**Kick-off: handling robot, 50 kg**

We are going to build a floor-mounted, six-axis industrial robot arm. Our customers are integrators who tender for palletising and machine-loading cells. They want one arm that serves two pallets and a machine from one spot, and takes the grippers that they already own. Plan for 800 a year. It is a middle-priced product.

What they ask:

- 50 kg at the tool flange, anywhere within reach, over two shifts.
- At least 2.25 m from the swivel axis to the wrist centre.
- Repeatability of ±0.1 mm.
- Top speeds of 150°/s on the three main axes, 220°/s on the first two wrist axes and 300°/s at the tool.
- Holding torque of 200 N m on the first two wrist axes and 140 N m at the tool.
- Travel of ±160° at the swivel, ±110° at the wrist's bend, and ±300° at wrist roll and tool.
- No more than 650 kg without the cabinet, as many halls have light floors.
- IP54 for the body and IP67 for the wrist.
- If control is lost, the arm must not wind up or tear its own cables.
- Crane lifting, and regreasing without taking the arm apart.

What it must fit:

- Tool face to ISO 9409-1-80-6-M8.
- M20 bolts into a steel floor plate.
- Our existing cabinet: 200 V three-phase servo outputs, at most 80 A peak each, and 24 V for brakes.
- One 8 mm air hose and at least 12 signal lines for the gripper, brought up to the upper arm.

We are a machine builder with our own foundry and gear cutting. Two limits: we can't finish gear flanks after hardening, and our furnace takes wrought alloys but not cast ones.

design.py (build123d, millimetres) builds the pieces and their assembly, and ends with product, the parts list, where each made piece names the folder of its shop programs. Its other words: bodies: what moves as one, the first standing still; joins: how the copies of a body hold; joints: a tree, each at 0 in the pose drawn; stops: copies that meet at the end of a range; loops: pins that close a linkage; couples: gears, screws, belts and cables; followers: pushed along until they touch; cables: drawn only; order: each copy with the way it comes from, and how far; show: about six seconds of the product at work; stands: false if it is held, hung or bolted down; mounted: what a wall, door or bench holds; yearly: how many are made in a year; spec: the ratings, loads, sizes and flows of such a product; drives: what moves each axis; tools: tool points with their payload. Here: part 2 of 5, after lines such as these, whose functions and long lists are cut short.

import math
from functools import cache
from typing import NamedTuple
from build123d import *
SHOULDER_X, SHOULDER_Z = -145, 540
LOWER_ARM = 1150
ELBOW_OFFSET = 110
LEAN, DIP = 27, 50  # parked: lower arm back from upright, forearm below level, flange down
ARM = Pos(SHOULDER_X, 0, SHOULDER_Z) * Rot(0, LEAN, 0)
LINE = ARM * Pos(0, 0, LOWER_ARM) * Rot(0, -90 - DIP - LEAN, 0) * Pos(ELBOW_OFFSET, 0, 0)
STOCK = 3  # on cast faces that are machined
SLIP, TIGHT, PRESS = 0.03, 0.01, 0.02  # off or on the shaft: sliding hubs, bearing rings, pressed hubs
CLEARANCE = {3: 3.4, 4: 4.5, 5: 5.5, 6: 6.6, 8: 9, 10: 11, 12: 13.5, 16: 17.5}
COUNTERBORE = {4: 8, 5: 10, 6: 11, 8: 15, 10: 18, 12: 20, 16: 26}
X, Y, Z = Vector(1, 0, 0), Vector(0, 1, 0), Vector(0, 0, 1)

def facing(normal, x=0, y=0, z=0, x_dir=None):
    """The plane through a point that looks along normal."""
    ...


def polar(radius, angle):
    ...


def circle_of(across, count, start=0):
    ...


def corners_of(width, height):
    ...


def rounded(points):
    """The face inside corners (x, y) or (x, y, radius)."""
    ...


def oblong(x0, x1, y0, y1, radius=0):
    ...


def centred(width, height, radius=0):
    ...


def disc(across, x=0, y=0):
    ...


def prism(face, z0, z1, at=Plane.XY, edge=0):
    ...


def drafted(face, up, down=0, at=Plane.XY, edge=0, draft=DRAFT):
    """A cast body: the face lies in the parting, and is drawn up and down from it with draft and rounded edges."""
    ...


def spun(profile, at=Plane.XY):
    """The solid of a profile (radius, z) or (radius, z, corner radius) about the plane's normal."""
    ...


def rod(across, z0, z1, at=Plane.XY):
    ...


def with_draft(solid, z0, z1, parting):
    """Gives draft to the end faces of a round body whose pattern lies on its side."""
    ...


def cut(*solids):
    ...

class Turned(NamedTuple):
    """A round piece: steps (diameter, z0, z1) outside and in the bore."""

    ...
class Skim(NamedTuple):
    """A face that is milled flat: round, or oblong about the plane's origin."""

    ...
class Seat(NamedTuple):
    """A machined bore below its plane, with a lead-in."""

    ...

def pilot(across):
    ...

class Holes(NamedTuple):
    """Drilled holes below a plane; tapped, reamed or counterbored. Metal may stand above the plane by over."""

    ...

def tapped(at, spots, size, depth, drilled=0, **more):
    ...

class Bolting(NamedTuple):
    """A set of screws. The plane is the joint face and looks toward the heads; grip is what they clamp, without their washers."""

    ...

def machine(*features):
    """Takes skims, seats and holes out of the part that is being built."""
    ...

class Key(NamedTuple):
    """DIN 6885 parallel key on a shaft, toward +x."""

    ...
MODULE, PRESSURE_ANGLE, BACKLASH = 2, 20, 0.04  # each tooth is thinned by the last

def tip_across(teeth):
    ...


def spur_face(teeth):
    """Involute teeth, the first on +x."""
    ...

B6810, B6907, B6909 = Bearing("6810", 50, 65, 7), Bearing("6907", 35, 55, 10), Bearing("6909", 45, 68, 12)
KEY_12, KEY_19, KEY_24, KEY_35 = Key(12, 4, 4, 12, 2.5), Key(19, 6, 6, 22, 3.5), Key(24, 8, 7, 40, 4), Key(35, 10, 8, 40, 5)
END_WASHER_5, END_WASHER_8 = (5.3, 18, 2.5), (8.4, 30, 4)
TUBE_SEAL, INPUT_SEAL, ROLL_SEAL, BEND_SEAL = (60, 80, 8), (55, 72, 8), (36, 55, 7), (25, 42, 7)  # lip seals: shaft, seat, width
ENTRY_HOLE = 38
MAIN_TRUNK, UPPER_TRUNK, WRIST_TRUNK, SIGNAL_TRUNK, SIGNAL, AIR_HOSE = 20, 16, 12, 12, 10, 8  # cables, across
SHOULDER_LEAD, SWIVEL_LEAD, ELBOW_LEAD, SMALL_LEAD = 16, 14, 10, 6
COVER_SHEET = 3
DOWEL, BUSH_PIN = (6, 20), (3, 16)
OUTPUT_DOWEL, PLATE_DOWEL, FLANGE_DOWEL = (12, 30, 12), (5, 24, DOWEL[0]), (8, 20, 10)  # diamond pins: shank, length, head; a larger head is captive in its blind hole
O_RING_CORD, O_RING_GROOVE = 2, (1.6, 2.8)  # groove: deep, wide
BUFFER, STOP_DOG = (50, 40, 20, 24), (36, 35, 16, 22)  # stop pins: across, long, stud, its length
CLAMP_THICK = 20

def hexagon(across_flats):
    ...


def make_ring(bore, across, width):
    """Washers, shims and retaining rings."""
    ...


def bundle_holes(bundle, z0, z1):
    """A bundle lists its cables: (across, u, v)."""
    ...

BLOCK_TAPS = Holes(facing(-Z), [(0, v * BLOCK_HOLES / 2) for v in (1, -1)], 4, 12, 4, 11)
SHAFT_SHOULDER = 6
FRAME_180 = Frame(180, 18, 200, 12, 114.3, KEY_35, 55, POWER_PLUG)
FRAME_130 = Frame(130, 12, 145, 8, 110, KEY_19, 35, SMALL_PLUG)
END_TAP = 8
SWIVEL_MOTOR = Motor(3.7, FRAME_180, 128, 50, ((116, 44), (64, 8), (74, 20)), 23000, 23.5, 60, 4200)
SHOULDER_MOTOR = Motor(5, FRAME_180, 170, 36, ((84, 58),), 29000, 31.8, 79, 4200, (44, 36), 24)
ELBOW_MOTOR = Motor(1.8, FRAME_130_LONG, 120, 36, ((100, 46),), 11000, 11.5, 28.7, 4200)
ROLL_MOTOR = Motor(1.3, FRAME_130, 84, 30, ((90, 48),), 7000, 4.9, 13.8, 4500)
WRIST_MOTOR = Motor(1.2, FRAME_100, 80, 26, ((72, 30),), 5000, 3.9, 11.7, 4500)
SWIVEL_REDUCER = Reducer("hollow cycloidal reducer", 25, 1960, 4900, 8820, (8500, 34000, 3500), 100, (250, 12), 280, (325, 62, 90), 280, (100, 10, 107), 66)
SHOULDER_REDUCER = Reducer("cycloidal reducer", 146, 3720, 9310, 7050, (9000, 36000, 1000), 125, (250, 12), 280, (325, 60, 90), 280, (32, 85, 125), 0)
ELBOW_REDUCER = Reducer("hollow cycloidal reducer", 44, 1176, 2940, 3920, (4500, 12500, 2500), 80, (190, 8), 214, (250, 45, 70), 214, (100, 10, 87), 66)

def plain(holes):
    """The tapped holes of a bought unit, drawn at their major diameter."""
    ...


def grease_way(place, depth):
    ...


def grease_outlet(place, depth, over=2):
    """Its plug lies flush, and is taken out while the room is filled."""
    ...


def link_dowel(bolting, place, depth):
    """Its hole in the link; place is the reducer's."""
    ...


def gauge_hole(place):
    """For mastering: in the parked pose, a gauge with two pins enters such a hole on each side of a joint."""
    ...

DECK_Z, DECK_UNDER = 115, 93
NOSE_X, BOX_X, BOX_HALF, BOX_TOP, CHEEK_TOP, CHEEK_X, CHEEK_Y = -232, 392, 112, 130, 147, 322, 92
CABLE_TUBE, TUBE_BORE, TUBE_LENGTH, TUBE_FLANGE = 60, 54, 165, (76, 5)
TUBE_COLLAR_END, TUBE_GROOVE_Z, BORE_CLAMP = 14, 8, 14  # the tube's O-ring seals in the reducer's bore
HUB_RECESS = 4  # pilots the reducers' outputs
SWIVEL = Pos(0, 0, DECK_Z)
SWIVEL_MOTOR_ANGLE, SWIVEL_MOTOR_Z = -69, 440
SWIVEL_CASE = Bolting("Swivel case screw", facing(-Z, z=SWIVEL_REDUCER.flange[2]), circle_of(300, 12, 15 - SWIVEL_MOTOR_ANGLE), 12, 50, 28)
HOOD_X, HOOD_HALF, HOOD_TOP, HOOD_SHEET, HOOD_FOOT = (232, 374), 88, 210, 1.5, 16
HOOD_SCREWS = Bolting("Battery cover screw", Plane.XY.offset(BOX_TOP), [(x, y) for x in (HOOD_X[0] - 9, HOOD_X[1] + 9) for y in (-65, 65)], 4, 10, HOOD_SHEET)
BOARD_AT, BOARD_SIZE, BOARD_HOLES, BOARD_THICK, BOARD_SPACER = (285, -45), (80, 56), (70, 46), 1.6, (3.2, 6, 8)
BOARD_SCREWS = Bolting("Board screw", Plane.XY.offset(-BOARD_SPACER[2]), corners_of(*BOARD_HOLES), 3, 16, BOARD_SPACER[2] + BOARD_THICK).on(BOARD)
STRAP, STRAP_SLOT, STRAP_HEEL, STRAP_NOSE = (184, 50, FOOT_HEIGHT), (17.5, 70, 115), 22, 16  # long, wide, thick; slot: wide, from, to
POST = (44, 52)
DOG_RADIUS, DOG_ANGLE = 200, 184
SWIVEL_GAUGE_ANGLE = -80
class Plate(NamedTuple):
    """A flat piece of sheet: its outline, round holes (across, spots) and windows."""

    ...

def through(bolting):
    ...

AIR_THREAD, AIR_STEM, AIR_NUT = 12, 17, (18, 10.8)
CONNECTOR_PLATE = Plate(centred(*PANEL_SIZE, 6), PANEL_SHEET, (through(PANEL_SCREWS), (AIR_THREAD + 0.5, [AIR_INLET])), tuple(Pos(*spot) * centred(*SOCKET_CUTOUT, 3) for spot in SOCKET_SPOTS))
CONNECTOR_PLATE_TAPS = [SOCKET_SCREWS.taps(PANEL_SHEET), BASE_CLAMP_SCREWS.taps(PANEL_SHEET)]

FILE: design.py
def make_connector_plate():
    with BuildPart() as plate:
        add(CONNECTOR_PLATE.solid())
        machine(*CONNECTOR_PLATE_TAPS)
    return plate.part


@cache
def make_air_fitting():
    """Self-sealing bulkhead coupling for an 8 mm hose."""
    with BuildPart() as fitting:
        add(rod(AIR_THREAD, -AIR_STEM, 0))
        add(prism(hexagon(17), 0, 8))
        add(Turned(((11, 8, 24), (14, 24, 38))).solid())
        cut(rod(6, -AIR_STEM, 38))
    return fitting.part


def make_battery_cover():
    (x0, x1), t, foot, top, side = HOOD_X, HOOD_SHEET, BOX_TOP, HOOD_TOP, HOOD_HALF - 2 * HOOD_SHEET
    with BuildPart() as cover:
        under = [(x0 - HOOD_FOOT, foot), (x0 + t, foot, 2 * t), (x0 + t, top - t, t), (x1 - t, top - t, t), (x1 - t, foot, 2 * t), (x1 + HOOD_FOOT, foot)]
        over = [(x1 + HOOD_FOOT, foot + t), (x1, foot + t, t), (x1, top, 2 * t), (x0, top, 2 * t), (x0, foot + t, t), (x0 - HOOD_FOOT, foot + t)]
        add(prism(rounded(under + over), -side, side, Plane.XZ))
        skirt = [(side, top - t), (side + t, top - t, t), (side + t, foot + 1), (HOOD_HALF, foot + 1), (HOOD_HALF, top, 2 * t), (side, top)]
        for way in (1, -1):
            add(prism(rounded([(way * p[0], *p[1:]) for p in skirt]), x0 + 2 * t, x1 - 2 * t, Plane.YZ))
        machine(HOOD_SCREWS.clear())
    return cover.part


def make_battery_board():
    return Plate(centred(*BOARD_SIZE, 2), BOARD_THICK, ((3.2, BOARD_SCREWS.spots),)).solid()


STRAP_TAP = tapped(Plane.XY.offset(STRAP[2]), [(0, 0)], 16, STRAP[2] + 4, STRAP[2] + 8)
STRAP_HOLE = Holes(STRAP_TAP.at, STRAP_TAP.spots, CLEARANCE[16], STRAP[2] + 1)
STRAP_OUTLINE = rounded([(-STRAP_HEEL, -STRAP[1] / 2, 6), (STRAP[0] - STRAP_HEEL - STRAP_NOSE, -STRAP[1] / 2), (STRAP[0] - STRAP_HEEL, -10), (STRAP[0] - STRAP_HEEL, 10), (STRAP[0] - STRAP_HEEL - STRAP_NOSE, STRAP[1] / 2), (-STRAP_HEEL, STRAP[1] / 2, 6)])


def transport_strap(hole):
    wide, start, end = STRAP_SLOT
    with BuildPart() as strap:
        extrude(STRAP_OUTLINE, STRAP[2])
        with BuildSketch():
            with Locations(((start + end) / 2, 0)):
                SlotCenterToCenter(end - start, wide)
        extrude(amount=STRAP[2], mode=Mode.SUBTRACT)
        machine(hole)
    return strap.part


def make_upper_strap():
    return transport_strap(STRAP_HOLE)


def make_lower_strap():
    return transport_strap(STRAP_TAP)


TRANSPORT_POST = Turned(((POST[0], 0, 20), (POST[0] - 8, 20, POST[1])), ((CLEARANCE[16], 0, POST[1]),))
CABLE_TUBE_SHAPE = Turned(
    ((TUBE_FLANGE[0] - 0.1, 0, TUBE_FLANGE[1]), (SWIVEL_REDUCER.bore - 0.1, TUBE_FLANGE[1], TUBE_COLLAR_END), (CABLE_TUBE, TUBE_COLLAR_END, TUBE_LENGTH)), ((TUBE_BORE, 0, TUBE_LENGTH),),
)
TUBE_GROOVE = (SWIVEL_REDUCER.bore - 2 * O_RING_GROOVE[0], TUBE_GROOVE_Z, TUBE_GROOVE_Z + O_RING_GROOVE[1])


def make_transport_post():
    with BuildPart() as post:
        add(TRANSPORT_POST.solid())
    return post.part


@cache
def make_cable_tube():
    with BuildPart() as tube:
        add(CABLE_TUBE_SHAPE.solid())
        cut(Pos(0, 0, TUBE_GROOVE_Z) * make_ring(TUBE_GROOVE[0], TUBE_FLANGE[0], O_RING_GROOVE[1]))
    return tube.part


# Centre wheels and their pinions, axes 1 and 3
MAIN_PINION, SWIVEL_TEETH, ELBOW_PINION_TEETH, ELBOW_TEETH = 20, 104, 24, 76
WHEEL_WIDTH, WHEEL_PILOT, PINION_WIDTH, PINION_POCKET = 28, 3, 31, 48
WHEEL_SCREWS = Bolting("Wheel screw", Plane.XY.offset(WHEEL_PILOT), circle_of(83, 8), 6, 30, WHEEL_WIDTH - WHEEL_PILOT - 6, 6)


class Gear(NamedTuple):
    """A spur gear: the turned blank, and where its teeth and keyway lie."""

    blank: Turned
    teeth: int
    rim: tuple
    key: Key = None
    keyway: tuple = ()

    def solid(self, *features):
        hub = min((across for across, z0, z1 in self.blank.outside if z1 == self.rim[0] or z0 == self.rim[1]), default=0)
        with BuildPart() as gear:
            add(prism(spur_face(self.teeth), *self.rim))
            if len(self.blank.outside) > 1:
                add(Turned(tuple((hub, z0, z1) if z0 == self.rim[0] else (across, z0, z1) for across, z0, z1 in self.blank.outside)).solid())
            if self.blank.inside:
                cut(self.blank.bore())
            if self.key:
                cut(self.key.keyway(*self.keyway))
            machine(*features)
        return gear.part


def centre_wheel(teeth):
    bore = ((SWIVEL_REDUCER.shaft[0], 0, WHEEL_PILOT), (SWIVEL_REDUCER.bore, WHEEL_PILOT, WHEEL_WIDTH))
    return Gear(Turned(((tip_across(teeth), 0, WHEEL_WIDTH),), bore), teeth, (0, WHEEL_WIDTH))


def motor_pinion(teeth, length, width, hub=34, key=KEY_19):
    """Keyed on a motor's shaft, from its shoulder."""
    blank = Turned(((hub, 0, length - width), (tip_across(teeth), length - width, length)), ((key.shaft, 0, length),))
    return Gear(blank, teeth, (length - width, length), key, (0, length))


def wheel_place(reducer):
    return Pos(0, 0, reducer.shaft[2] - WHEEL_PILOT)


SWIVEL_WHEEL, ELBOW_WHEEL = centre_wheel(SWIVEL_TEETH), centre_wheel(ELBOW_TEETH)
SWIVEL_PINION_LENGTH, SWIVEL_JOURNAL, SWIVEL_PINION_WEB = 216, 155, (56, 74)  # from the motor's shoulder
SWIVEL_PINION = Gear(
    Turned(
        ((54, 0, 80), (50, 80, SWIVEL_JOURNAL), (B6909.bore + TIGHT, SWIVEL_JOURNAL, SWIVEL_JOURNAL + B6909.width + 1), (34, SWIVEL_JOURNAL + B6909.width + 1, SWIVEL_PINION_LENGTH - PINION_WIDTH), (tip_across(MAIN_PINION), SWIVEL_PINION_LENGTH - PINION_WIDTH, SWIVEL_PINION_LENGTH)),
        ((KEY_35.shaft, 0, SWIVEL_PINION_WEB[0] - 8), (44, SWIVEL_PINION_WEB[0] - 8, SWIVEL_PINION_WEB[0])),
    ),
    MAIN_PINION, (SWIVEL_PINION_LENGTH - PINION_WIDTH, SWIVEL_PINION_LENGTH), KEY_35, (0, SWIVEL_PINION_WEB[0] - 4),
)
SWIVEL_PINION_HOLE = Holes(Plane.XY.offset(SWIVEL_PINION_LENGTH), [(0, 0)], CLEARANCE[END_TAP], SWIVEL_PINION_LENGTH - SWIVEL_PINION_WEB[0] + 1, sink_across=COUNTERBORE[END_TAP], sink=SWIVEL_PINION_LENGTH - SWIVEL_PINION_WEB[1])


def make_swivel_wheel():
    return SWIVEL_WHEEL.solid(WHEEL_SCREWS.clear())


def make_swivel_pinion():
    return SWIVEL_PINION.solid(SWIVEL_PINION_HOLE)


def hollow_input(reducer):
    with BuildPart() as sleeve:
        add(reducer.journal())
        cut(rod(reducer.bore, 0, reducer.shaft[2]))
        machine(plain(WHEEL_SCREWS.on(wheel_place(reducer)).taps()))
    return sleeve.part


# ================================================================ turret and axis 2
TURRET_FOOT = DECK_Z + SWIVEL_REDUCER.flange[2]
DISC, DISC_TOP, DOME, DOME_TOP = 452, 248, 256, 268
SOLE_RELIEF = (172, 208, 26)  # radii and depth
HUB, HUB_NEAR, HUB_FAR, HUB_WALL = 356, 15, 80, 22
BOSS, BOSS_NEAR, BOSS_FLAT = 228, 65, -55
LEG_X = (-194, 20)
PEDESTAL_X, PEDESTAL_NEAR, PAD_NEAR, PAD_X, PAD_UNDER = (-50, 196), 178, 212, 142, 412
JUNCTION, JUNCTION_NEAR = [(56, 278, 6), (199, 278, 6), (199, 385, 6), (178, 408, 6), (56, 408, 6)], 218
JUNCTION_OPENING = [(72, 294, 8), (183, 294, 8), (183, 376, 8), (168, 392, 8), (72, 392, 8)]
LID_THICK, LID_OVAL, LID_OVALS, LID_AT = 6, (26, 64, 2), (-38, 38), (128, 340)
BUTTRESS = [(-10, 430), (192, 430), (168, 600, 60), (168, 652, 8), (118, 652, 8), (90, 610, 30), (-10, 610)]
TOP_LUG, SIDE_LUG, EAR = (-178, -124, 752), (-314, -248, 510, 560), (128, 192, 54)  # ear: angle, radius, across
DUCT_X, DUCT_Z, DUCT_FAR, DUCT_WINDOW, DUCT_AT = (84, 196), 476, 170, (76, 96), (140, 340)
DUCT_ROOM_Y = (26, DUCT_FAR - 32)  # it reaches to the buttress, so that no heavy block is left over the cable room
BUFFER_SPOTS = [(150, 438), (-148, 288)]  # the lower arm meets them 3 degrees past its limits
GEAR_ROOM, GEAR_ROOM_TOP, CABLE_ROOM_FLOOR = 224, 255, 275
CABLE_ROOM = [(-36, CABLE_ROOM_FLOOR, 10), (181, CABLE_ROOM_FLOOR, 10), (181, 400, 10), (160, 420, 10), (-22, 420, 10), (-36, 406, 10)]
TUBE_WAY_TOP = CABLE_ROOM_FLOOR + 10  # the way for the cable tube runs on through the room's fillet
GUSSET_ROOM = [(-146, 284, 10), (-14, 284, 10), (-14, 396, 10), (-100, 396, 16)]
LEG_ROOM = [(-176, 282, 10), (-10, 282, 10), (-10, 372, 10), (-100, 346, 10), (-176, 346, 10)]
COLUMN, COLUMN_BORE = 112, 92  # round the swivel pinion
OUTLET, LEAD_GROMMET_X = (46, 36, 330), 55  # notch for the motor leads: high, deep, middle
OUTLET_BUNDLE = ((SHOULDER_LEAD, -6, 10), (SWIVEL_LEAD, -7, -10), (SMALL_LEAD, 10, -9), (SMALL_LEAD, 10, 6))
SHOULDER_BUNDLE = ((UPPER_TRUNK, -7, 2), (SIGNAL, 9, 5), (AIR_HOSE, 3, -11))
SADDLE = (98, 186, -94, -78, 326)  # a rib across the cable room, for the turret's cable clamp: x0, x1, y0, y1, top
TURRET_CLAMP_AT, TURRET_CLAMP_OUTLINE = Location(facing(-Y, 139, SADDLE[2], 338)), centred(68, 68, 8)
TURRET_BUNDLE = ((MAIN_TRUNK, -19, 12), (SIGNAL_TRUNK, 11, 20), (SIGNAL, 23, 2))
TURRET_CLAMP_SCREWS = Bolting("Turret clamp screw", Plane.XY, [(-20, -24), (20, -24)], 6, 30, CLAMP_THICK)
# M16 eye bolts. The legs of a sling go to the two highest, which lie above the centre of gravity, and to the last, which levels the robot
EYE_SPOTS, EYE_SEAT = [(-283, -36, SIDE_LUG[3]), (-151, 16, TOP_LUG[2]), (143, 4.5, BUTTRESS[3][1]), (112, 154, DUCT_Z - 2)], 36
DISC_SPOTS = [(-166, -108), (-184, -74), (-35, -214), (11, -215)]

SWIVEL_CENTRES = MODULE * (SWIVEL_TEETH + MAIN_PINION) / 2
SWIVEL_MOTOR_SPOT = polar(SWIVEL_CENTRES, SWIVEL_MOTOR_ANGLE)
SWIVEL_MOTOR_AT = Location(facing(-Z, *SWIVEL_MOTOR_SPOT, SWIVEL_MOTOR_Z, -Y))
SHOULDER_MOTOR_AT = Location(facing(Y, SHOULDER_X, -BOSS_NEAR, SHOULDER_Z, -Z))
SHOULDER_FACE = HUB_FAR + SHOULDER_REDUCER.flange[2]
SHOULDER = Location(facing(-Y, SHOULDER_X, SHOULDER_FACE, SHOULDER_Z))
SWIVEL_MOTOR_SCREWS = SWIVEL_MOTOR.bolting("Swivel motor screw", SWIVEL_MOTOR_AT, 35)
SHOULDER_MOTOR_SCREWS = SHOULDER_MOTOR.bolting("Shoulder motor screw", SHOULDER_MOTOR_AT, 35)
SHOULDER_CASE = Bolting("Shoulder case screw", facing(-Z, z=SHOULDER_REDUCER.flange[2]), circle_of(300, 16, 11.25), 12, 50, 30)
SHOULDER_OUTPUT = Bolting("Shoulder output screw", facing(-Z), circle_of(200, 12, 15), 16, 50, 23, 2, washer=True)
LID = Location(facing(-Y, LID_AT[0], -JUNCTION_NEAR, LID_AT[1]))
LID_SCREWS = Bolting("Junction lid screw", Plane.XY, [(-63, -53), (62, -53), (62, 42), (-63, 59)], 5, 16, LID_THICK)
LID_BLOCKS = [Pos(x, -12) * Rot(180, 0, 0) for x in LID_OVALS]
DUCT = Location(facing(Y, DUCT_AT[0], DUCT_FAR, DUCT_AT[1]))
DUCT_SCREWS = Bolting("Duct cover screw", Plane.XY, corners_of(88, 110), 5, 12, COVER_SHEET, kind="ISO7380")
BAR_AT, BAR_SIZE = (-42, -196, 262), (170, 24, 6)
BAR_SCREWS = Bolting("Cable bar screw", facing(Z, *BAR_AT), [(-68, 0), (68, 0)], 8, 20, BAR_SIZE[2], kind="ISO4017")


def block_screws(name, places, grip, length):
    spots = [tuple((place * Pos(*spot)).position)[:2] for place in places for spot in BLOCK_TAPS.spots]
    return Bolting(name, Plane.XY, spots, 4, length, grip, kind="ISO7380")


LID_BLOCK_SCREWS = block_screws("Turret connector screw", LID_BLOCKS, LID_THICK + LID_OVAL[2], 16)

TURRET_SOLE = Skim(facing(-Z, z=TURRET_FOOT), 2 * SOLE_RELIEF[1] - 20)
TURRET_PILOT = Seat(TURRET_SOLE.at, pilot(SWIVEL_REDUCER.spigot), 11)
TURRET_SEAL = Seat(facing(-Z, z=GEAR_ROOM_TOP), TUBE_SEAL[1], TUBE_SEAL[2])
TURRET_PAD = Skim(facing(Z, 54, -131, SWIVEL_MOTOR_Z), 204, 214)
TURRET_MOTOR_SEAT = SWIVEL_MOTOR.seat(SWIVEL_MOTOR_AT)
TURRET_MOTOR_HOLES = SWIVEL_MOTOR_SCREWS.taps(SWIVEL_MOTOR_Z - PAD_UNDER + 2)
TURRET_COLUMN = TURRET_MOTOR_SEAT.below(COLUMN_BORE, 22, 0)
TURRET_BEARING = Seat(TURRET_MOTOR_SEAT.at.offset(-SHAFT_SHOULDER - SWIVEL_JOURNAL + 2), B6909.across, B6909.width + 4)  # the ring floats 2 mm either way, and comes out with the motor
TURRET_RELIEF = TURRET_BEARING.below(B6909.across - 6, 1, 0)
TURRET_POCKET = TURRET_RELIEF.below(PINION_POCKET, 48, 0)
TURRET_BAR_PAD = Skim(facing(-Y, BAR_AT[0] - 10, BAR_AT[1] + 14, BAR_AT[2] + 11), 212, 22, 10, 40)  # milled from the side
TURRET_BOSS = Skim(facing(-Y, SHOULDER_X, -BOSS_NEAR, SHOULDER_Z), BOSS + 6)
TURRET_BOSS_SEAT = SHOULDER_MOTOR.seat(SHOULDER_MOTOR_AT)
BOSS_WALL = 32
TURRET_INPUT_SEAL = Seat(facing(Y, SHOULDER_X, BOSS_WALL - BOSS_NEAR, SHOULDER_Z), INPUT_SEAL[1], INPUT_SEAL[2])
TURRET_INPUT_BORE = TURRET_INPUT_SEAL.below(INPUT_SEAL[0] + 9, BOSS_WALL - INPUT_SEAL[2] - 4, 0)  # bored with the reducer's pilot; the motor's seat is centred on it
TURRET_JUNCTION = Skim(Plane(LID * Pos(0, 3)), 164, 152)
TURRET_OUTLET = Skim(facing(-Y, 60, OUTLET[1] - JUNCTION_NEAR, OUTLET[2]), 60, OUTLET[0], stock=OUTLET[1] + 1)
TURRET_HUB = Skim(facing(Y, SHOULDER_X, HUB_FAR, SHOULDER_Z), HUB + 6)
TURRET_HUB_SEAT = Seat(TURRET_HUB.at, pilot(SHOULDER_REDUCER.spigot), 36)
TURRET_FAR_PADS = [Skim(facing(Y, DUCT_AT[0], DUCT_FAR, 370), 130, 224), Skim(facing(Y, BUFFER_SPOTS[1][0], DUCT_FAR, 290), 80, 64)]
TURRET_BUFFER_HOLES = tapped(facing(Y, y=DUCT_FAR), [(x, -z) for x, z in BUFFER_SPOTS], BUFFER[2], BUFFER[3] + 3)
SHOULDER_NIPPLE = Location(facing(-Y, SHOULDER_X - 36, -BOSS_NEAR, SHOULDER_Z + 100))
GREASE_WAY = 62  # from that nipple to a blister in the pocket
SWIVEL_NIPPLE = Location(facing(Z, 30, 100, 274))
TURRET_NIPPLE_PAD = Skim(Plane(SWIVEL_NIPPLE), 16)
TURRET_EAR_HOLE = tapped(facing(-Y, SHOULDER_X, -30, SHOULDER_Z).offset(-30), [polar(EAR[1], EAR[0])], 12, 24)  # for a transport stay
TURRET_EYE_HOLES = [tapped(facing(Z, *spot), [(0, 0)], 16, 30, sink_across=EYE_SEAT, sink=2, over=2) for spot in EYE_SPOTS]
TURRET_SADDLE = Skim(Plane(TURRET_CLAMP_AT * Pos(0, -17)), 74, 40)
TURRET_CLAMP_HOLES = TURRET_CLAMP_SCREWS.on(TURRET_CLAMP_AT).taps(SADDLE[3] - SADDLE[2])
DOG = Rot(0, 0, DOG_ANGLE) * Location(facing(-Z, DOG_RADIUS, 0, TURRET_FOOT))
TURRET_DOG_PAD = Skim(Plane(DOG), 70, 64)
TURRET_DOG_HOLE = tapped(Plane(DOG), [(0, 0)], STOP_DOG[2], STOP_DOG[3] + 3)
SHOULDER_VENT = Location(facing(Z, SHOULDER_X + 10, -29, SHOULDER_Z + BOSS / 2 - 1.5))  # lets the air out at the first filling
TURRET_JIG_HOLES = [
    grease_outlet(SHOULDER_VENT, 46), gauge_hole(Rot(0, 0, SWIVEL_GAUGE_ANGLE) * Location(facing(X, DISC / 2, 0, 216))), gauge_hole(Location(facing(-X, SHOULDER_X + 1 - HUB / 2, 60, SHOULDER_Z))),
    Holes(Plane.XY.offset(DISC_TOP - 1), DISC_SPOTS, 8, 3, over=3), Holes(Plane(SHOULDER_NIPPLE), [(21, 0)], 5, 4),
    Holes(TURRET_EAR_HOLE.at, [polar(EAR[1] + 6, EAR[0] - 6)], 6, 10),
]


def sideways_drum(across, z0, z1, edge):
    """An upright drum whose flat faces have draft for a pattern that is drawn along y."""
    r = across / 2
    return with_draft(spun([(0, z0 - 1), (r, z0 - 1), (r, z1 - edge), (r - edge - 1, z1 + 1), (0, z1 + 1)]), z0, z1, Plane.XZ)


@cache
def turret_body():
    hub, foot = Pos(SHOULDER_X, SHOULDER_Z), TURRET_FOOT - 6
    ear = Vector(SHOULDER_X, SHOULDER_Z) + Vector(polar(EAR[1], EAR[0]))
    with BuildPart() as body:
        add(sideways_drum(DISC, foot, DISC_TOP + 2, 9))
        add(sideways_drum(DOME, DISC_TOP - 20, DOME_TOP, 10))
        add(drafted(hub * disc(HUB), HUB_NEAR, HUB_FAR + STOCK, Plane.XZ, edge=5))
        add(drafted(oblong(*LEG_X, DISC_TOP - 14, SHOULDER_Z - 60, 8), HUB_NEAR - 1, HUB_FAR - 6, Plane.XZ, edge=5))
        add(drafted(rounded([(LEG_X[0] + 4, DISC_TOP - 15, 6), (-30, DISC_TOP - 15, 6), (-30, 420, 6), (-110, 420, 30)]), 58, at=Plane.XZ, edge=5))  # gusset
        boss = (hub * disc(BOSS)) & oblong(-400, BOSS_FLAT, 0, 900)
        add(drafted(boss.face(), BOSS_NEAR + STOCK, at=Plane.XZ, edge=2))
        add(drafted(oblong(*TOP_LUG[:2], SHOULDER_Z + HUB / 2 - 20, TOP_LUG[2], 5), HUB_NEAR - 3, 44, Plane.XZ, edge=2))
        add(drafted(oblong(*SIDE_LUG, 6), 62, at=Plane.XZ, edge=4))
        add(drafted(Pos(ear) * Rot(0, 0, EAR[0]) * rounded([(-45, -42), (EAR[2] / 2, -22, 20), (EAR[2] / 2, 22, 20), (-45, 42)]), 0, 40, Plane.XZ, edge=3))
        add(drafted(oblong(*PEDESTAL_X, DISC_TOP - 16, SWIVEL_MOTOR_Z - 6, 12), PEDESTAL_NEAR, HUB_FAR - 8, Plane.XZ, edge=8))
        add(drafted(oblong(PEDESTAL_X[0] - 1, PAD_X, PAD_UNDER - 4, SWIVEL_MOTOR_Z + 6, 8), PAD_NEAR, at=Plane.XZ, edge=3))
        add(drafted(oblong(JUNCTION[0][0] - 2, PAD_X - 2, PAD_UNDER - 20, PAD_UNDER + 10), PAD_NEAR - 2, at=Plane.XZ))
        add(drafted(rounded([(x + math.copysign(4, x - LID_AT[0]), z + math.copysign(4, z - LID_AT[1]), r + 4) for x, z, r in JUNCTION]), JUNCTION_NEAR + STOCK, at=Plane.XZ))
        add(drafted(oblong(BAR_AT[0] - 92, BAR_AT[0] + 92, DISC_TOP - 18, BAR_AT[2] + 6, 6), 210, at=Plane.XZ))  # ledge for the cable bar
        add(drafted(rounded(BUTTRESS), HUB_NEAR - 4, 20, Plane.XZ, edge=4))
        add(drafted(oblong(DUCT_X[0] - 3, DUCT_X[1] + 2, DISC_TOP - 17, DUCT_Z, 14), 0, DUCT_FAR + STOCK, Plane.XZ))
        add(drafted(rounded([(-180, DISC_TOP - 15, 6), (-116, DISC_TOP - 15, 6), (-116, 318, 26), (-180, 318, 26)]), 0, DUCT_FAR + STOCK, Plane.XZ))
        add(drafted(oblong(10, 50, DISC_TOP - 15, SWIVEL_NIPPLE.position.Z + 5, 6), 0, 118, Plane.XZ))
        crescent = (hub * (disc(HUB - 52) - disc(BOSS + 4))) & rounded([(-400, SIDE_LUG[2] - 8), (-400, 330), (-190, 330), (-190, SIDE_LUG[2] - 8)])
        cut(drafted(crescent.face(), 0, 9, Plane.XZ.offset(HUB_NEAR + 1), draft=12))
    return body.part


@cache
def turret_rooms():
    """The gear room with the cable room above it, and the pocket for the shoulder reducer."""
    column = facing(Z, *SWIVEL_MOTOR_SPOT)
    with BuildPart() as room:
        add(prism(rounded(CABLE_ROOM), 22 - HUB_FAR, PEDESTAL_NEAR - 16, Plane.XZ, edge=6))
        add(prism(rounded(LEG_ROOM), 22 - HUB_FAR + 2, -1, Plane.XZ, edge=6))
        add(prism(rounded(GUSSET_ROOM), HUB_NEAR - 4, 44, Plane.XZ, edge=6))
        add(prism(oblong(-112, -20, 292, 340, 10), -20, 30, Plane.XZ))
        add(prism(rounded(JUNCTION_OPENING), 100, JUNCTION_NEAR + 10, Plane.XZ))
        add(prism(centred(*DUCT_WINDOW, 12), -DUCT_FAR + 40, 10, Plane(DUCT)))
        add(prism(oblong(DUCT_X[0] + 14, DUCT_X[1] - 14, DUCT_AT[1] - 56, DUCT_Z - 14, 8), -DUCT_ROOM_Y[1], -DUCT_ROOM_Y[0], Plane.XZ, edge=6))
        cut(rod(COLUMN, TURRET_FOOT, SWIVEL_MOTOR_Z, column))
        add(spun([(0, TURRET_FOOT - 12), (GEAR_ROOM / 2 + 25, TURRET_FOOT - 12), (GEAR_ROOM / 2 + 25, TURRET_FOOT + 8), (GEAR_ROOM / 2, TURRET_FOOT + 8), (GEAR_ROOM / 2, GEAR_ROOM_TOP, 6), (0, GEAR_ROOM_TOP)]))
        inner, outer, deep = SOLE_RELIEF
        add(spun([(0, TURRET_FOOT - 14), (outer, TURRET_FOOT - 14), (outer, TURRET_FOOT + deep, 8), (inner, TURRET_FOOT + deep, 8), (inner, TURRET_FOOT - 8), (0, TURRET_FOOT - 8)]))
        cut(prism(centred(56, 48, 6), 4 - 2 * deep, 10, Plane(DOG * Pos(-6, 0))))  # boss for the dog
        cut(prism(oblong(*SADDLE[:2], SADDLE[2] - STOCK, SADDLE[3]), CABLE_ROOM_FLOOR - 10, SADDLE[4]))
        add(rod(CABLE_TUBE + 10, GEAR_ROOM_TOP - 1, TUBE_WAY_TOP))
        add(rod(PINION_POCKET - 6, TURRET_FOOT + 16, TURRET_BEARING.at.origin.Z + 1, column))
        add(rod(COLUMN_BORE, TURRET_BEARING.at.origin.Z, SWIVEL_MOTOR_Z - 24, column))
    r = SHOULDER_REDUCER.spigot / 2 - STOCK
    pocket = [(0, 10), (r, 10), (r, -33), (r - 14, -33), (r - 14, HUB_WALL - HUB_FAR - HUB_NEAR, 10), (78, HUB_WALL - HUB_FAR - HUB_NEAR, 10), (72, BOSS_WALL - HUB_FAR - BOSS_NEAR, 10), (0, BOSS_WALL - HUB_FAR - BOSS_NEAR)]
    return room.part, spun(pocket, TURRET_HUB.at) + rod(26, -HUB_FAR, -GREASE_WAY + 4, Plane(SHOULDER_NIPPLE))


def make_turret():
    with BuildPart() as turret:
        add(turret_body())
        cut(*turret_rooms())
        machine(TURRET_SOLE, TURRET_PILOT, TURRET_SEAL, SWIVEL_CASE.on(SWIVEL).taps())
        machine(TURRET_PAD, TURRET_MOTOR_SEAT, TURRET_COLUMN, TURRET_BEARING, TURRET_RELIEF, TURRET_POCKET, TURRET_MOTOR_HOLES)
        machine(TURRET_BAR_PAD, BAR_SCREWS.taps(), TURRET_NIPPLE_PAD, grease_way(SWIVEL_NIPPLE, 26))
        machine(TURRET_BOSS, TURRET_BOSS_SEAT, TURRET_INPUT_SEAL, TURRET_INPUT_BORE, SHOULDER_MOTOR_SCREWS.taps(), grease_way(SHOULDER_NIPPLE, GREASE_WAY))
        machine(TURRET_JUNCTION, TURRET_OUTLET, LID_SCREWS.on(LID).taps(), TURRET_EAR_HOLE, *TURRET_JIG_HOLES)
        machine(TURRET_SADDLE, TURRET_CLAMP_HOLES, TURRET_DOG_PAD, TURRET_DOG_HOLE, *TURRET_EYE_HOLES)
        machine(TURRET_HUB, TURRET_HUB_SEAT, SHOULDER_CASE.on(SHOULDER).taps(), *TURRET_FAR_PADS, DUCT_SCREWS.on(DUCT).taps(), TURRET_BUFFER_HOLES)
    return turret.part


LID_OUTLINE = rounded([(x - LID_AT[0], z - LID_AT[1], r) for x, z, r in JUNCTION])
LID_PADS = [Pos(place.position.X, place.position.Y) * centred(*LID_OVAL[:2], LID_OVAL[0] / 2) for place in LID_BLOCKS]


def make_junction_lid():
    with BuildPart() as lid:
        extrude(LID_OUTLINE, LID_THICK)
        for pad in LID_PADS:
            extrude(pad, LID_THICK + LID_OVAL[2])
        machine(LID_SCREWS.clear(), LID_BLOCK_SCREWS.clear())
    return lid.part


def make_lead_grommet():
    """A split rubber block in the junction box's notch; it grips each lead."""
    (high, deep, _), wall = OUTLET, JUNCTION_OPENING[0][0] - LEAD_GROMMET_X
    with BuildPart() as grommet:
        add(prism(centred(deep, high), 0, wall))
        for z in (-2, wall):
            add(prism(centred(deep, high + 8), z, z + 2))
        cut(*bundle_holes(OUTLET_BUNDLE, -2, wall + 2))
    return grommet.part


CABLE_BAR = Plate(centred(*BAR_SIZE[:2], 4), BAR_SIZE[2], (through(BAR_SCREWS), (6, [(-30, 0), (45, 0)])))
DUCT_COVER = Plate(centred(104, 126, 8), COVER_SHEET, (through(DUCT_SCREWS), (ENTRY_HOLE, [(0, 0)])))


def make_cable_bar():
    return CABLE_BAR.solid()


def make_duct_cover():
    return DUCT_COVER.solid()


INPUT_GEAR_LENGTH, INPUT_GEAR_HUB, INPUT_GEAR_WEB = 142, 70, (52, 70)


def make_shoulder_input():
    with BuildPart() as gear:
        bore = ((KEY_35.shaft, 0, INPUT_GEAR_WEB[0]), (9, *INPUT_GEAR_WEB), (15, INPUT_GEAR_WEB[1], INPUT_GEAR_LENGTH))
        add(Turned(((INPUT_SEAL[0], 0, INPUT_GEAR_HUB), (SHOULDER_REDUCER.shaft[0] - 1, INPUT_GEAR_HUB, INPUT_GEAR_LENGTH)), bore).solid())
        cut(KEY_35.keyway(0, INPUT_GEAR_WEB[0]))
    return gear.part


def end_screw(name, frame, grip_end, length, kind="ISO4762"):
    """Draws a pinion against the motor shaft's shoulder; in the pinion's frame."""
    end = frame.shaft - SHAFT_SHOULDER
    return Bolting(name, Plane.XY.offset(end), [(0, 0)], END_TAP, length, grip_end - end, kind=kind)


SWIVEL_END_SCREW = end_screw("Swivel pinion screw", FRAME_180, SWIVEL_PINION_WEB[1], 40)
SHOULDER_END_SCREW = end_screw("Input gear screw", FRAME_180, INPUT_GEAR_WEB[1], 35)

# ================================================================ lower arm and axis 3
ARM_HUB, ARM_NEAR, ARM_FAR, ARM_EDGE = 280, 175, 280, 13
ARM_BACK = (66, 30)  # rear edge at the shoulder and at the elbow
ARM_WALL, ARM_HUB_WALL, ARM_FLOOR = 10, 16, 25
ARM_WEB, ARM_WEB_CORNER = (126, 136), 16  # a web closes the beam at the hub, and ties its walls to the floor: from, to
WEB_WINDOW_AT, WEB_WINDOW = (-32, 230), (76, 48, 20)  # for the harness and its connectors
ARM_PARTING = (ARM_NEAR + ARM_FAR) / 2
ARM_PAD = ARM_FAR + STOCK
HUB_OPENING, HUB_COVER = 236, 268
NEAR_WINDOW_AT, NEAR_COVER = (-42, 580), (116, 170)
FAR_WINDOW_AT, FAR_COVER = (-50, 780), (120, 290)
CLAMP_SPOTS = [(27, 170), (40, 180)]  # for a user's hose clamp
# The beam carries the swivel's torque as a closed box: its windows are small and round, and the far wall is doubled round them
NEAR_WINDOW, FAR_WALL = 60, 20
CONNECTOR_WINDOW, ENTRY_WINDOW = (-85, 76, 84, 24), (79, 52, 100, 26)  # middle, wide, long, corner
DOG_AT, DOG_SIZE, DOG_NEAR = (-90, 178), (88, 40), 150
DOG_SPOTS = [(-26, 7), (-12, 7), (-19, -8), (4, -4)]
ELBOW_FACE = 126  # of the elbow reducer's output
ELBOW_MOTOR_ANGLE, ELBOW_GEAR_ROOM = 25, 200

ELBOW = Location(facing(Y, 0, ELBOW_FACE, LOWER_ARM))
ELBOW_CENTRES = MODULE * (ELBOW_TEETH + ELBOW_PINION_TEETH) / 2
ELBOW_MOTOR_SPOT = polar(ELBOW_CENTRES, -90 - ELBOW_MOTOR_ANGLE)
ELBOW_MOTOR_AT = Location(facing(-Y, ELBOW_MOTOR_SPOT[0], ARM_PAD, LOWER_ARM + ELBOW_MOTOR_SPOT[1], Vector(ELBOW_MOTOR_SPOT[0], 0, ELBOW_MOTOR_SPOT[1])))
ELBOW_MOTOR_SCREWS = ELBOW_MOTOR.bolting("Elbow motor screw", ELBOW_MOTOR_AT, 25)
ELBOW_CASE = Bolting("Elbow case screw", Plane.XY.offset(ELBOW_REDUCER.flange[2]), circle_of(232, 9, 110 + ELBOW_MOTOR_ANGLE), 10, 90, 68, ARM_PAD - ELBOW_FACE - ELBOW_REDUCER.flange[2] - 68, washer=True)
ELBOW_OUTPUT = Bolting("Elbow output screw", Plane.XY, circle_of(140, 10, 18), 10, 80, 63, ELBOW_REDUCER.length - 2 - 63)
ELBOW_PINION = motor_pinion(ELBOW_PINION_TEETH, 61, WHEEL_WIDTH, 40, KEY_24)  # its screw's head turns clear of the reducer's case
ELBOW_END_SCREW = end_screw("Elbow pinion screw", ELBOW_MOTOR.frame, ELBOW_PINION.rim[1] + END_WASHER_8[2], 30, "ISO7380")

HUB_LID = Location(facing(Y, y=ARM_PAD))
HUB_LID_SCREWS = Bolting("Hub cover screw", Plane.XY, circle_of(HUB_COVER - 18, 6), 5, 10, COVER_SHEET, kind="ISO7380")
NEAR_LID = Location(facing(-Y, NEAR_WINDOW_AT[0], ARM_NEAR - 1, NEAR_WINDOW_AT[1]))
NEAR_LID_SCREWS = Bolting("Arm cover screw", Plane.XY, corners_of(NEAR_COVER[0] - 16, NEAR_COVER[1] - 16), 5, 10, COVER_SHEET, kind="ISO7380")
FAR_LID = Location(facing(Y, FAR_WINDOW_AT[0], ARM_PAD, FAR_WINDOW_AT[1], -X))
FAR_LID_SCREWS = Bolting("Harness cover screw", Plane.XY, corners_of(FAR_COVER[0] - 16, FAR_COVER[1] - 16) + [(u * (FAR_COVER[0] - 16) / 2, 0) for u in (1, -1)], 5, 10, COVER_SHEET, kind="ISO7380")
FAR_BLOCKS, FAR_ENTRIES = [Pos(x, CONNECTOR_WINDOW[0]) * Rot(180, 0, 0) for x in (-18, 18)], [(0, ENTRY_WINDOW[0] + z) for z in (24, -24)]
ARM_WINDOWS = [(disc(NEAR_WINDOW), NEAR_LID), *((Pos(0, middle) * centred(*size), FAR_LID) for middle, *size in (CONNECTOR_WINDOW, ENTRY_WINDOW))]
MOTOR_BUNDLE, ELBOW_BUNDLE = ((ELBOW_LEAD, -5, -3), (SMALL_LEAD, 7, 3)), ((WRIST_TRUNK, -7, 2), (SIGNAL, 7, 6), (AIR_HOSE, 1, -9))
FAR_BLOCK_SCREWS = block_screws("Arm connector screw", FAR_BLOCKS, COVER_SHEET, 12)
ELBOW_NIPPLE = Location(facing(Y, 0, ARM_PAD, LOWER_ARM + 70))
ELBOW_WALL, ELBOW_GAUGE_ANGLE = 20, LEAN + DIP - 90  # behind the gear room

ARM_SHOULDER_FACE = Skim(facing(-Y, y=SHOULDER_FACE - HUB_RECESS), ARM_HUB + 4)
ARM_SHOULDER_PILOT = Seat(ARM_SHOULDER_FACE.at, pilot(SHOULDER_REDUCER.nose[0]), HUB_RECESS)
ARM_ELBOW_RECESS = Seat(facing(-Y, 0, ARM_NEAR, LOWER_ARM), ELBOW_REDUCER.flange[0] + 2, ELBOW_FACE + ELBOW_REDUCER.flange[2] - ARM_NEAR, 0)
ARM_ELBOW_PILOT = ARM_ELBOW_RECESS.below(pilot(ELBOW_REDUCER.spigot), 11)
ARM_NEAR_PAD = Skim(Plane(NEAR_LID), NEAR_COVER[0] + 30, NEAR_COVER[1] + 30)
ARM_FAR_PADS = [Skim(Plane(HUB_LID), ARM_HUB + 4), Skim(Plane(FAR_LID), FAR_COVER[0] + 30, FAR_COVER[1] + 24), Skim(facing(Y, 0, ARM_PAD, LOWER_ARM - 32), ARM_HUB + 20, ARM_HUB + 80)]
ARM_SEAL = Seat(facing(-Y, 0, ARM_PAD - ELBOW_WALL, LOWER_ARM), TUBE_SEAL[1], TUBE_SEAL[2])
ARM_TUBE_BORE = Seat(facing(Y, 0, ARM_PAD, LOWER_ARM), CABLE_TUBE + 6, ELBOW_WALL + 1, 0)
ARM_MOTOR_SEAT = ELBOW_MOTOR.seat(ELBOW_MOTOR_AT)
ARM_POCKET = ARM_MOTOR_SEAT.below(tip_across(ELBOW_PINION_TEETH) + 4, ARM_PAD - ELBOW_FACE - ELBOW_REDUCER.length - 6, 0)
ARM_GATE = Skim(facing(Y, -ARM_HUB / 2 - 10.5, ARM_PARTING - 30, 200), 22, 100, 10, 60)  # where the runner is milled off
ARM_MOTOR_HOLES = ELBOW_MOTOR_SCREWS.taps(ARM_WALL + STOCK)
ARM_COVER_HOLES = NEAR_LID_SCREWS.on(NEAR_LID).taps(ARM_WALL + 1)
ARM_CLAMP_HOLES = tapped(facing(-Y, y=ARM_NEAR + 1), CLAMP_SPOTS, 6, ARM_WALL + 2, ARM_WALL + 4, over=1)
ARM_GREASE_WAY = grease_way(ELBOW_NIPPLE, ELBOW_WALL + 4)
ARM_DOG_HOLES = Holes(Plane(Location(facing(-Y, DOG_AT[0], DOG_NEAR, DOG_AT[1])) * Rot(0, 0, LEAN)), DOG_SPOTS, 4, 8)
ARM_DOWEL_HOLE = link_dowel(SHOULDER_OUTPUT, ARM.inverse() * SHOULDER, ARM_FLOOR + 2)
ARM_GAUGE_HOLES = [gauge_hole(Pos(0, ARM_PARTING, z) * Rot(0, -angle, 0) * Location(facing(X, ARM_HUB / 2))) for z, angle in ((0, 180 + LEAN), (LOWER_ARM, ELBOW_GAUGE_ANGLE))]
ARM_SHOULDER_HOLES = SHOULDER_OUTPUT.on(ARM.inverse() * SHOULDER).clear()


def arm_outline(inset=0):
    """Two hubs and the beam between them, which lies forward of the line through the axes."""
    r, lower, upper = ARM_HUB / 2 - inset, ARM_BACK[0] - inset, ARM_BACK[1] - inset
    knee, flare = r * math.tan(math.pi / 8), r * math.sqrt(2)
    return rounded([
        (-r, -r, r), (r, -r, r), (r, knee, r), (lower, flare - lower, 90 + inset),
        (upper, LOWER_ARM - flare + upper, 150 + inset), (r, LOWER_ARM - knee, r), (r, LOWER_ARM + r, r), (-r, LOWER_ARM + r, r),
    ])


@cache
def arm_body():
    parting, half = Plane.XZ.offset(-ARM_PARTING), ARM_PARTING - ARM_NEAR
    with BuildPart() as body:
        add(drafted(arm_outline(), half, half, parting, edge=ARM_EDGE))
        add(drafted(disc(ARM_HUB - 6), ARM_PARTING - ARM_SHOULDER_FACE.at.origin.Y + STOCK, half + 2 * STOCK, parting))
        add(drafted(disc(ARM_HUB - 8, 0, LOWER_ARM), 0, half + 2 * STOCK, parting))
        motor = Pos(ELBOW_MOTOR_SPOT[0], LOWER_ARM + ELBOW_MOTOR_SPOT[1]) * Rot(0, 0, -ELBOW_MOTOR_ANGLE)
        add(drafted(motor * centred(FRAME_130.side + 8, FRAME_130.side + 8, 20), 0, half + 2 * STOCK, parting))
        add(drafted(Pos(*NEAR_WINDOW_AT) * centred(NEAR_COVER[0] + 6, NEAR_COVER[1] + 6, 10), half + 1 + STOCK, at=parting))
        add(drafted(Pos(*FAR_WINDOW_AT) * centred(FAR_COVER[0] + 6, FAR_COVER[1] + 6, 10), 0, half + 2 * STOCK, parting))
        add(drafted(Pos(*DOG_AT) * Rot(0, 0, LEAN) * centred(*DOG_SIZE, 12), ARM_PARTING - DOG_NEAR, at=parting, edge=4))
    return body.part


def arm_hollow(web, end, wall, floor):
    """The room on one side of the web."""
    outline = (arm_outline(wall + 1) & oblong(-ARM_HUB, ARM_HUB, web, end)).face()
    corners = outline.vertices().filter_by_position(Axis.Y, web - 1, web + 1)
    return prism(outline.fillet_2d(ARM_WEB_CORNER, corners), wall - ARM_FAR, -floor, Plane.XZ, edge=6)


@cache
def arm_rooms():
    """The hollow hub and beam, and the gear room at the elbow."""
    with BuildPart() as room:
        add(arm_hollow(ARM_WEB[0], -ARM_HUB, ARM_HUB_WALL, SHOULDER_FACE + ARM_FLOOR))
        add(prism(Pos(*WEB_WINDOW_AT) * centred(*WEB_WINDOW), ARM_WEB[0] - 1, ARM_WEB[1] + 1))
        add(arm_hollow(ARM_WEB[1], LOWER_ARM + ARM_HUB, ARM_WALL, ARM_NEAR + ARM_WALL))
        cut(prism(disc(ARM_HUB - 4, 0, LOWER_ARM) + oblong(-ARM_HUB, ARM_HUB, LOWER_ARM - 70, LOWER_ARM + ARM_HUB), -ARM_FAR, -ARM_NEAR, Plane.XZ))
        long, floor = FAR_COVER[1] / 2 + 10, -STOCK - FAR_WALL
        cut(prism(rounded([(-long - 60, 0), (-long, floor), (long, floor), (long + 60, 0)]), -ARM_HUB, ARM_HUB, Plane(FAR_LID * Location(Plane.YZ))))
        add(rod(HUB_OPENING, -30, 10, Plane(HUB_LID)))
        for window, place in ARM_WINDOWS:
            add(prism(window, -30, 10, Plane(place)))
    r, deep = ELBOW_GEAR_ROOM / 2, ARM_PAD - ARM_NEAR - ELBOW_WALL
    recess, bore = ARM_ELBOW_RECESS.across / 2 - STOCK, ARM_ELBOW_PILOT.across / 2 - STOCK
    steps = [(recess, 10), (recess, STOCK - ARM_ELBOW_RECESS.depth), (bore, STOCK - ARM_ELBOW_RECESS.depth), (bore, -ARM_ELBOW_RECESS.depth - 8), (r, -ARM_ELBOW_RECESS.depth - 8)]
    return room.part, spun([(0, 10), *steps, (r, -deep, 10), (0, -deep)], ARM_ELBOW_RECESS.at)


def make_lower_arm():
    with BuildPart() as arm:
        add(arm_body())
        cut(*arm_rooms())
        machine(ARM_SHOULDER_FACE, ARM_SHOULDER_PILOT, ARM_ELBOW_RECESS, ARM_ELBOW_PILOT, ARM_NEAR_PAD, ARM_COVER_HOLES, ARM_CLAMP_HOLES)
        machine(*ARM_FAR_PADS, ARM_SEAL, ARM_TUBE_BORE, ARM_MOTOR_SEAT, ARM_POCKET, ARM_SHOULDER_HOLES, ELBOW_CASE.on(ELBOW).clear())
        machine(ARM_GATE, ARM_MOTOR_HOLES, HUB_LID_SCREWS.on(HUB_LID).taps(), FAR_LID_SCREWS.on(FAR_LID).taps(), ARM_GREASE_WAY)
        machine(ARM_DOG_HOLES, ARM_DOWEL_HOLE, *ARM_GAUGE_HOLES)
    return arm.part


HUB_COVER_PLATE = Plate(disc(HUB_COVER), COVER_SHEET, (through(HUB_LID_SCREWS), (ENTRY_HOLE, [(0, 0)])))
ARM_COVER = Plate(centred(*NEAR_COVER, 8), COVER_SHEET, (through(NEAR_LID_SCREWS),))
HARNESS_COVER = Plate(centred(*FAR_COVER, 8), COVER_SHEET, (through(FAR_LID_SCREWS), through(FAR_BLOCK_SCREWS), (ENTRY_HOLE, FAR_ENTRIES)))


def make_hub_cover():
    return HUB_COVER_PLATE.solid()


def make_arm_cover():
    return ARM_COVER.solid()


def make_harness_cover():
    return HARNESS_COVER.solid()


def make_elbow_wheel():
    return ELBOW_WHEEL.solid(WHEEL_SCREWS.clear())


def make_elbow_pinion():
    return ELBOW_PINION.solid()


# ================================================================ elbow housing and the wrist drives (z forward, x up)
AXIS_3 = -ELBOW_OFFSET
CASE_NEAR, CASE_FAR = 196, 112
CASE_REAR, BULKHEAD, CASE_TOP, CASE_BOTTOM = -178, 97, 121, -114
BULGE, BULGE_FLAT, CHIN, CHIN_X, STEP_X = 280, -82, 152, -200, -64
NECK_FRONT, NECK_NEAR, NECK_FAR, NECK_TOP, NECK_BOTTOM = 262, 56, 100, 131, -100
SIDE_PADS, SIDE_PAD = [(88, -84), (90, 64)], (24, 36, 3)
SIDE_BEAD, SIDE_BOSS = (-11, -5, -70, 86), (20, -27, -88)  # x0, x1, z0, z1; across, x, z
CASE_WALL, PARTITION, GEAR_ROOM_FRONT = 9, (-20, -8), 83
MOTOR_ROOM, GEAR_PLATE_SPAN, GEAR_PLATE_THICK = (-102, 108, -188, 104), (-92, 92, -178, 96), 12  # x0, x1, y0, y1
GEAR_PLATE_CORNER = 40
OUTPUT_PAD, OUTPUT_PAD_Y = 170, 99  # the wall is padded inside, behind the elbow reducer's screws, and clears the gear plate: across, its face
DOWEL_BOSS = (16, 8, 3)  # behind the partition, it keeps a pin of the gear plate out of the gears: across, high, fillets
USER_BOX, USER_BOX_AT, USER_BOX_WALL, USER_KNOCKOUTS = (128, 128, 40), (-134, -130), 6, (-34, 0, 34)
USER_WINDOW = (76, 92)
TUBE_SPIGOT, TUBE_PASSAGE, NECK_WALL = 80, 74, 22
WRIST_TEETH, ROLL_PINION_TEETH, BEND_PINION_TEETH, WRIST_GEAR_WIDTH = 82, 52, 40, 14
ROLL_MOTOR_ANGLE = -75
ROLL_GEARS, BEND_GEARS = 56, 30  # rear faces of the two pairs

ROLL_CENTRES, BEND_CENTRES = (MODULE * (WRIST_TEETH + teeth) / 2 for teeth in (ROLL_PINION_TEETH, BEND_PINION_TEETH))
GEAR_PLATE_Z = PARTITION[0] - GEAR_PLATE_THICK
ROLL_MOTOR_AT = Location(facing(-Z, *polar(ROLL_CENTRES, ROLL_MOTOR_ANGLE), BULKHEAD, -X))
BEND_MOTOR_AT = Location(facing(Z, 0, -BEND_CENTRES, GEAR_PLATE_Z, -X))
FLANGE_MOTOR_AT = Location(facing(Z, 0, 0, GEAR_PLATE_Z, -X))
ROLL_MOTOR_SCREWS = ROLL_MOTOR.bolting("Roll motor screw", ROLL_MOTOR_AT, 25)
BEND_MOTOR_SCREWS = WRIST_MOTOR.bolting("Bend motor screw", BEND_MOTOR_AT, 20)
FLANGE_MOTOR_SCREWS = WRIST_MOTOR.bolting("Flange motor screw", FLANGE_MOTOR_AT, 20)
GEAR_PLATE_SCREWS = Bolting("Gear plate screw", facing(-Z, z=PARTITION[0]), [(x, -y) for x in (76, -76) for y in (78, -70, -160)], 6, 25, GEAR_PLATE_THICK)
GEAR_PLATE_DOWELS = [(76, 115), (-76, 115)]  # a round pin, and a diamond pin that is relieved toward it
REAR_LID = Location(facing(-Z, z=CASE_REAR))
CAP_SPAN, CAP_HEIGHT, CAP_SKIRT, CAP_SLOPE, CAP_WALL = (-112, 119, -109, 193), 30, 8, 28, 6  # x0, x1, y0, y1
REAR_LID_SCREWS = Bolting("Rear cover screw", Plane.XY, [(x, -y) for x in (-101, 107) for y in (-184, 100)], 5, 16, 6, CAP_HEIGHT - 6)
REAR_BLOCKS = [Pos(-56, y, CAP_HEIGHT - CAP_WALL) * Rot(180, 0, 0) for y in (-34, 62)]
REAR_BLOCK_SCREWS = block_screws("Elbow connector screw", REAR_BLOCKS, CAP_WALL, 16).on(Pos(0, 0, CAP_HEIGHT - CAP_WALL))
USER = Pos(*USER_BOX_AT, CHIN)
USER_SCREWS = Bolting("User box screw", Plane.XY, corners_of(106, 106), 5, 45, USER_BOX[2] - 5.5, 5.5)
USER_AIR, USER_SOCKET = (2, 22), (2, -22)
TUBE_SCREWS = Bolting("Tube screw", Plane.XY.offset(NECK_FRONT), circle_of(108, 2) + circle_of(108, 4, 45), 10, 40, 18, 2, washer=True)
TUBE_DOWEL = [(0, 56)]
ELBOW_IN_LINE = LINE.inverse() * ARM * ELBOW
LEAD_BUSH, LEAD_BUSH_AT = (24, 20), Location(facing(X, STEP_X - 1, -168, 124))
CASE_NIPPLE, CASE_DRAIN = Location(facing(Y, 70, CASE_FAR, 40)), Location(facing(X, CASE_TOP - 3.5, -160, 40))
BUNDLE_SHIFT, CASE_CLAMP_Y = -10, 104  # the elbow's cables lie off its axis, for their bend

CASE_REAR_FACE = Skim(Plane(REAR_LID * Pos(0, 42)), 270, 340)
CASE_LEDGE = Skim(facing(-Z, sum(GEAR_PLATE_SPAN[:2]) / 2, sum(GEAR_PLATE_SPAN[2:]) / 2, PARTITION[0]), GEAR_PLATE_SPAN[1] - GEAR_PLATE_SPAN[0] + 2, GEAR_PLATE_SPAN[3] - GEAR_PLATE_SPAN[2] + 2, GEAR_PLATE_CORNER, 4)
CASE_OPENINGS = [  # the gears go in through them; they are machined, and leave the gear plate 7 mm or more to seal on
    Seat(facing(-Z, 0, y, PARTITION[0]), tip_across(teeth) + room, PARTITION[1] - PARTITION[0] + 1, 0) for y, teeth, room in ((0, WRIST_TEETH, 2), (-BEND_CENTRES, BEND_PINION_TEETH, 4))
]
CASE_PLATE_HOLES = GEAR_PLATE_SCREWS.taps(GEAR_PLATE_THICK + 1)
CASE_DOWELS = Holes(GEAR_PLATE_SCREWS.at, GEAR_PLATE_DOWELS, DOWEL[0], 13, reamed=True)
CASE_MOTOR_PAD = Skim(facing(Z, 45, -140, BULKHEAD), 172, 152)
CASE_MOTOR_SEAT = ROLL_MOTOR.seat(ROLL_MOTOR_AT, BULKHEAD - GEAR_ROOM_FRONT + 1)
CASE_CHIN = Skim(facing(Z, USER_BOX_AT[0], USER_BOX_AT[1] - 10, CHIN), 170, 152)
CASE_NECK_FACE = Skim(facing(Z, 10, 22, NECK_FRONT), 250, 190)
CASE_TUBE_SEAT = Seat(Plane.XY.offset(NECK_FRONT), TUBE_SPIGOT, 6)
CASE_BEARING = Seat(Plane.XY.offset(112), B6907.seat, B6907.width + ROLL_SEAL[2])
CASE_HUB_BORE = CASE_BEARING.below(50, 13, 0)
CASE_TUBE_DOWEL = Holes(CASE_TUBE_SEAT.at, TUBE_DOWEL, DOWEL[0], 12, reamed=True)
CASE_BOSS = Skim(facing(Y, AXIS_3, ELBOW_FACE + HUB_RECESS), 230)
CASE_PILOT = Seat(CASE_BOSS.at, pilot(ELBOW_REDUCER.nose[0]), HUB_RECESS)
CASE_CABLE_SEAT = CASE_PILOT.below(TUBE_FLANGE[0], TUBE_FLANGE[1])
CASE_CABLE_BORE = CASE_CABLE_SEAT.below(TUBE_BORE, 42)
CASE_LEAD_HOLE = Holes(Plane(LEAD_BUSH_AT), [(0, 0)], LEAD_BUSH[0], 50, over=1)
CASE_GREASE_WAY = grease_way(CASE_NIPPLE, 16)
CASE_OUTPUT_HOLES = tapped(Plane(ELBOW_IN_LINE), ELBOW_OUTPUT.spots, ELBOW_OUTPUT.size, 19)  # blind, so that no grease reaches the cable room
CASE_DOWEL_HOLE = link_dowel(ELBOW_OUTPUT, ELBOW_IN_LINE, OUTPUT_DOWEL[1] / 2 + 2)
CASE_JIG_HOLES = [CASE_LEAD_HOLE, grease_outlet(CASE_DRAIN, 14), gauge_hole(Location(facing(-X, -243, 90, 0)))]
SIDE = Plane.XZ  # outlines are (x, z); up is the near side
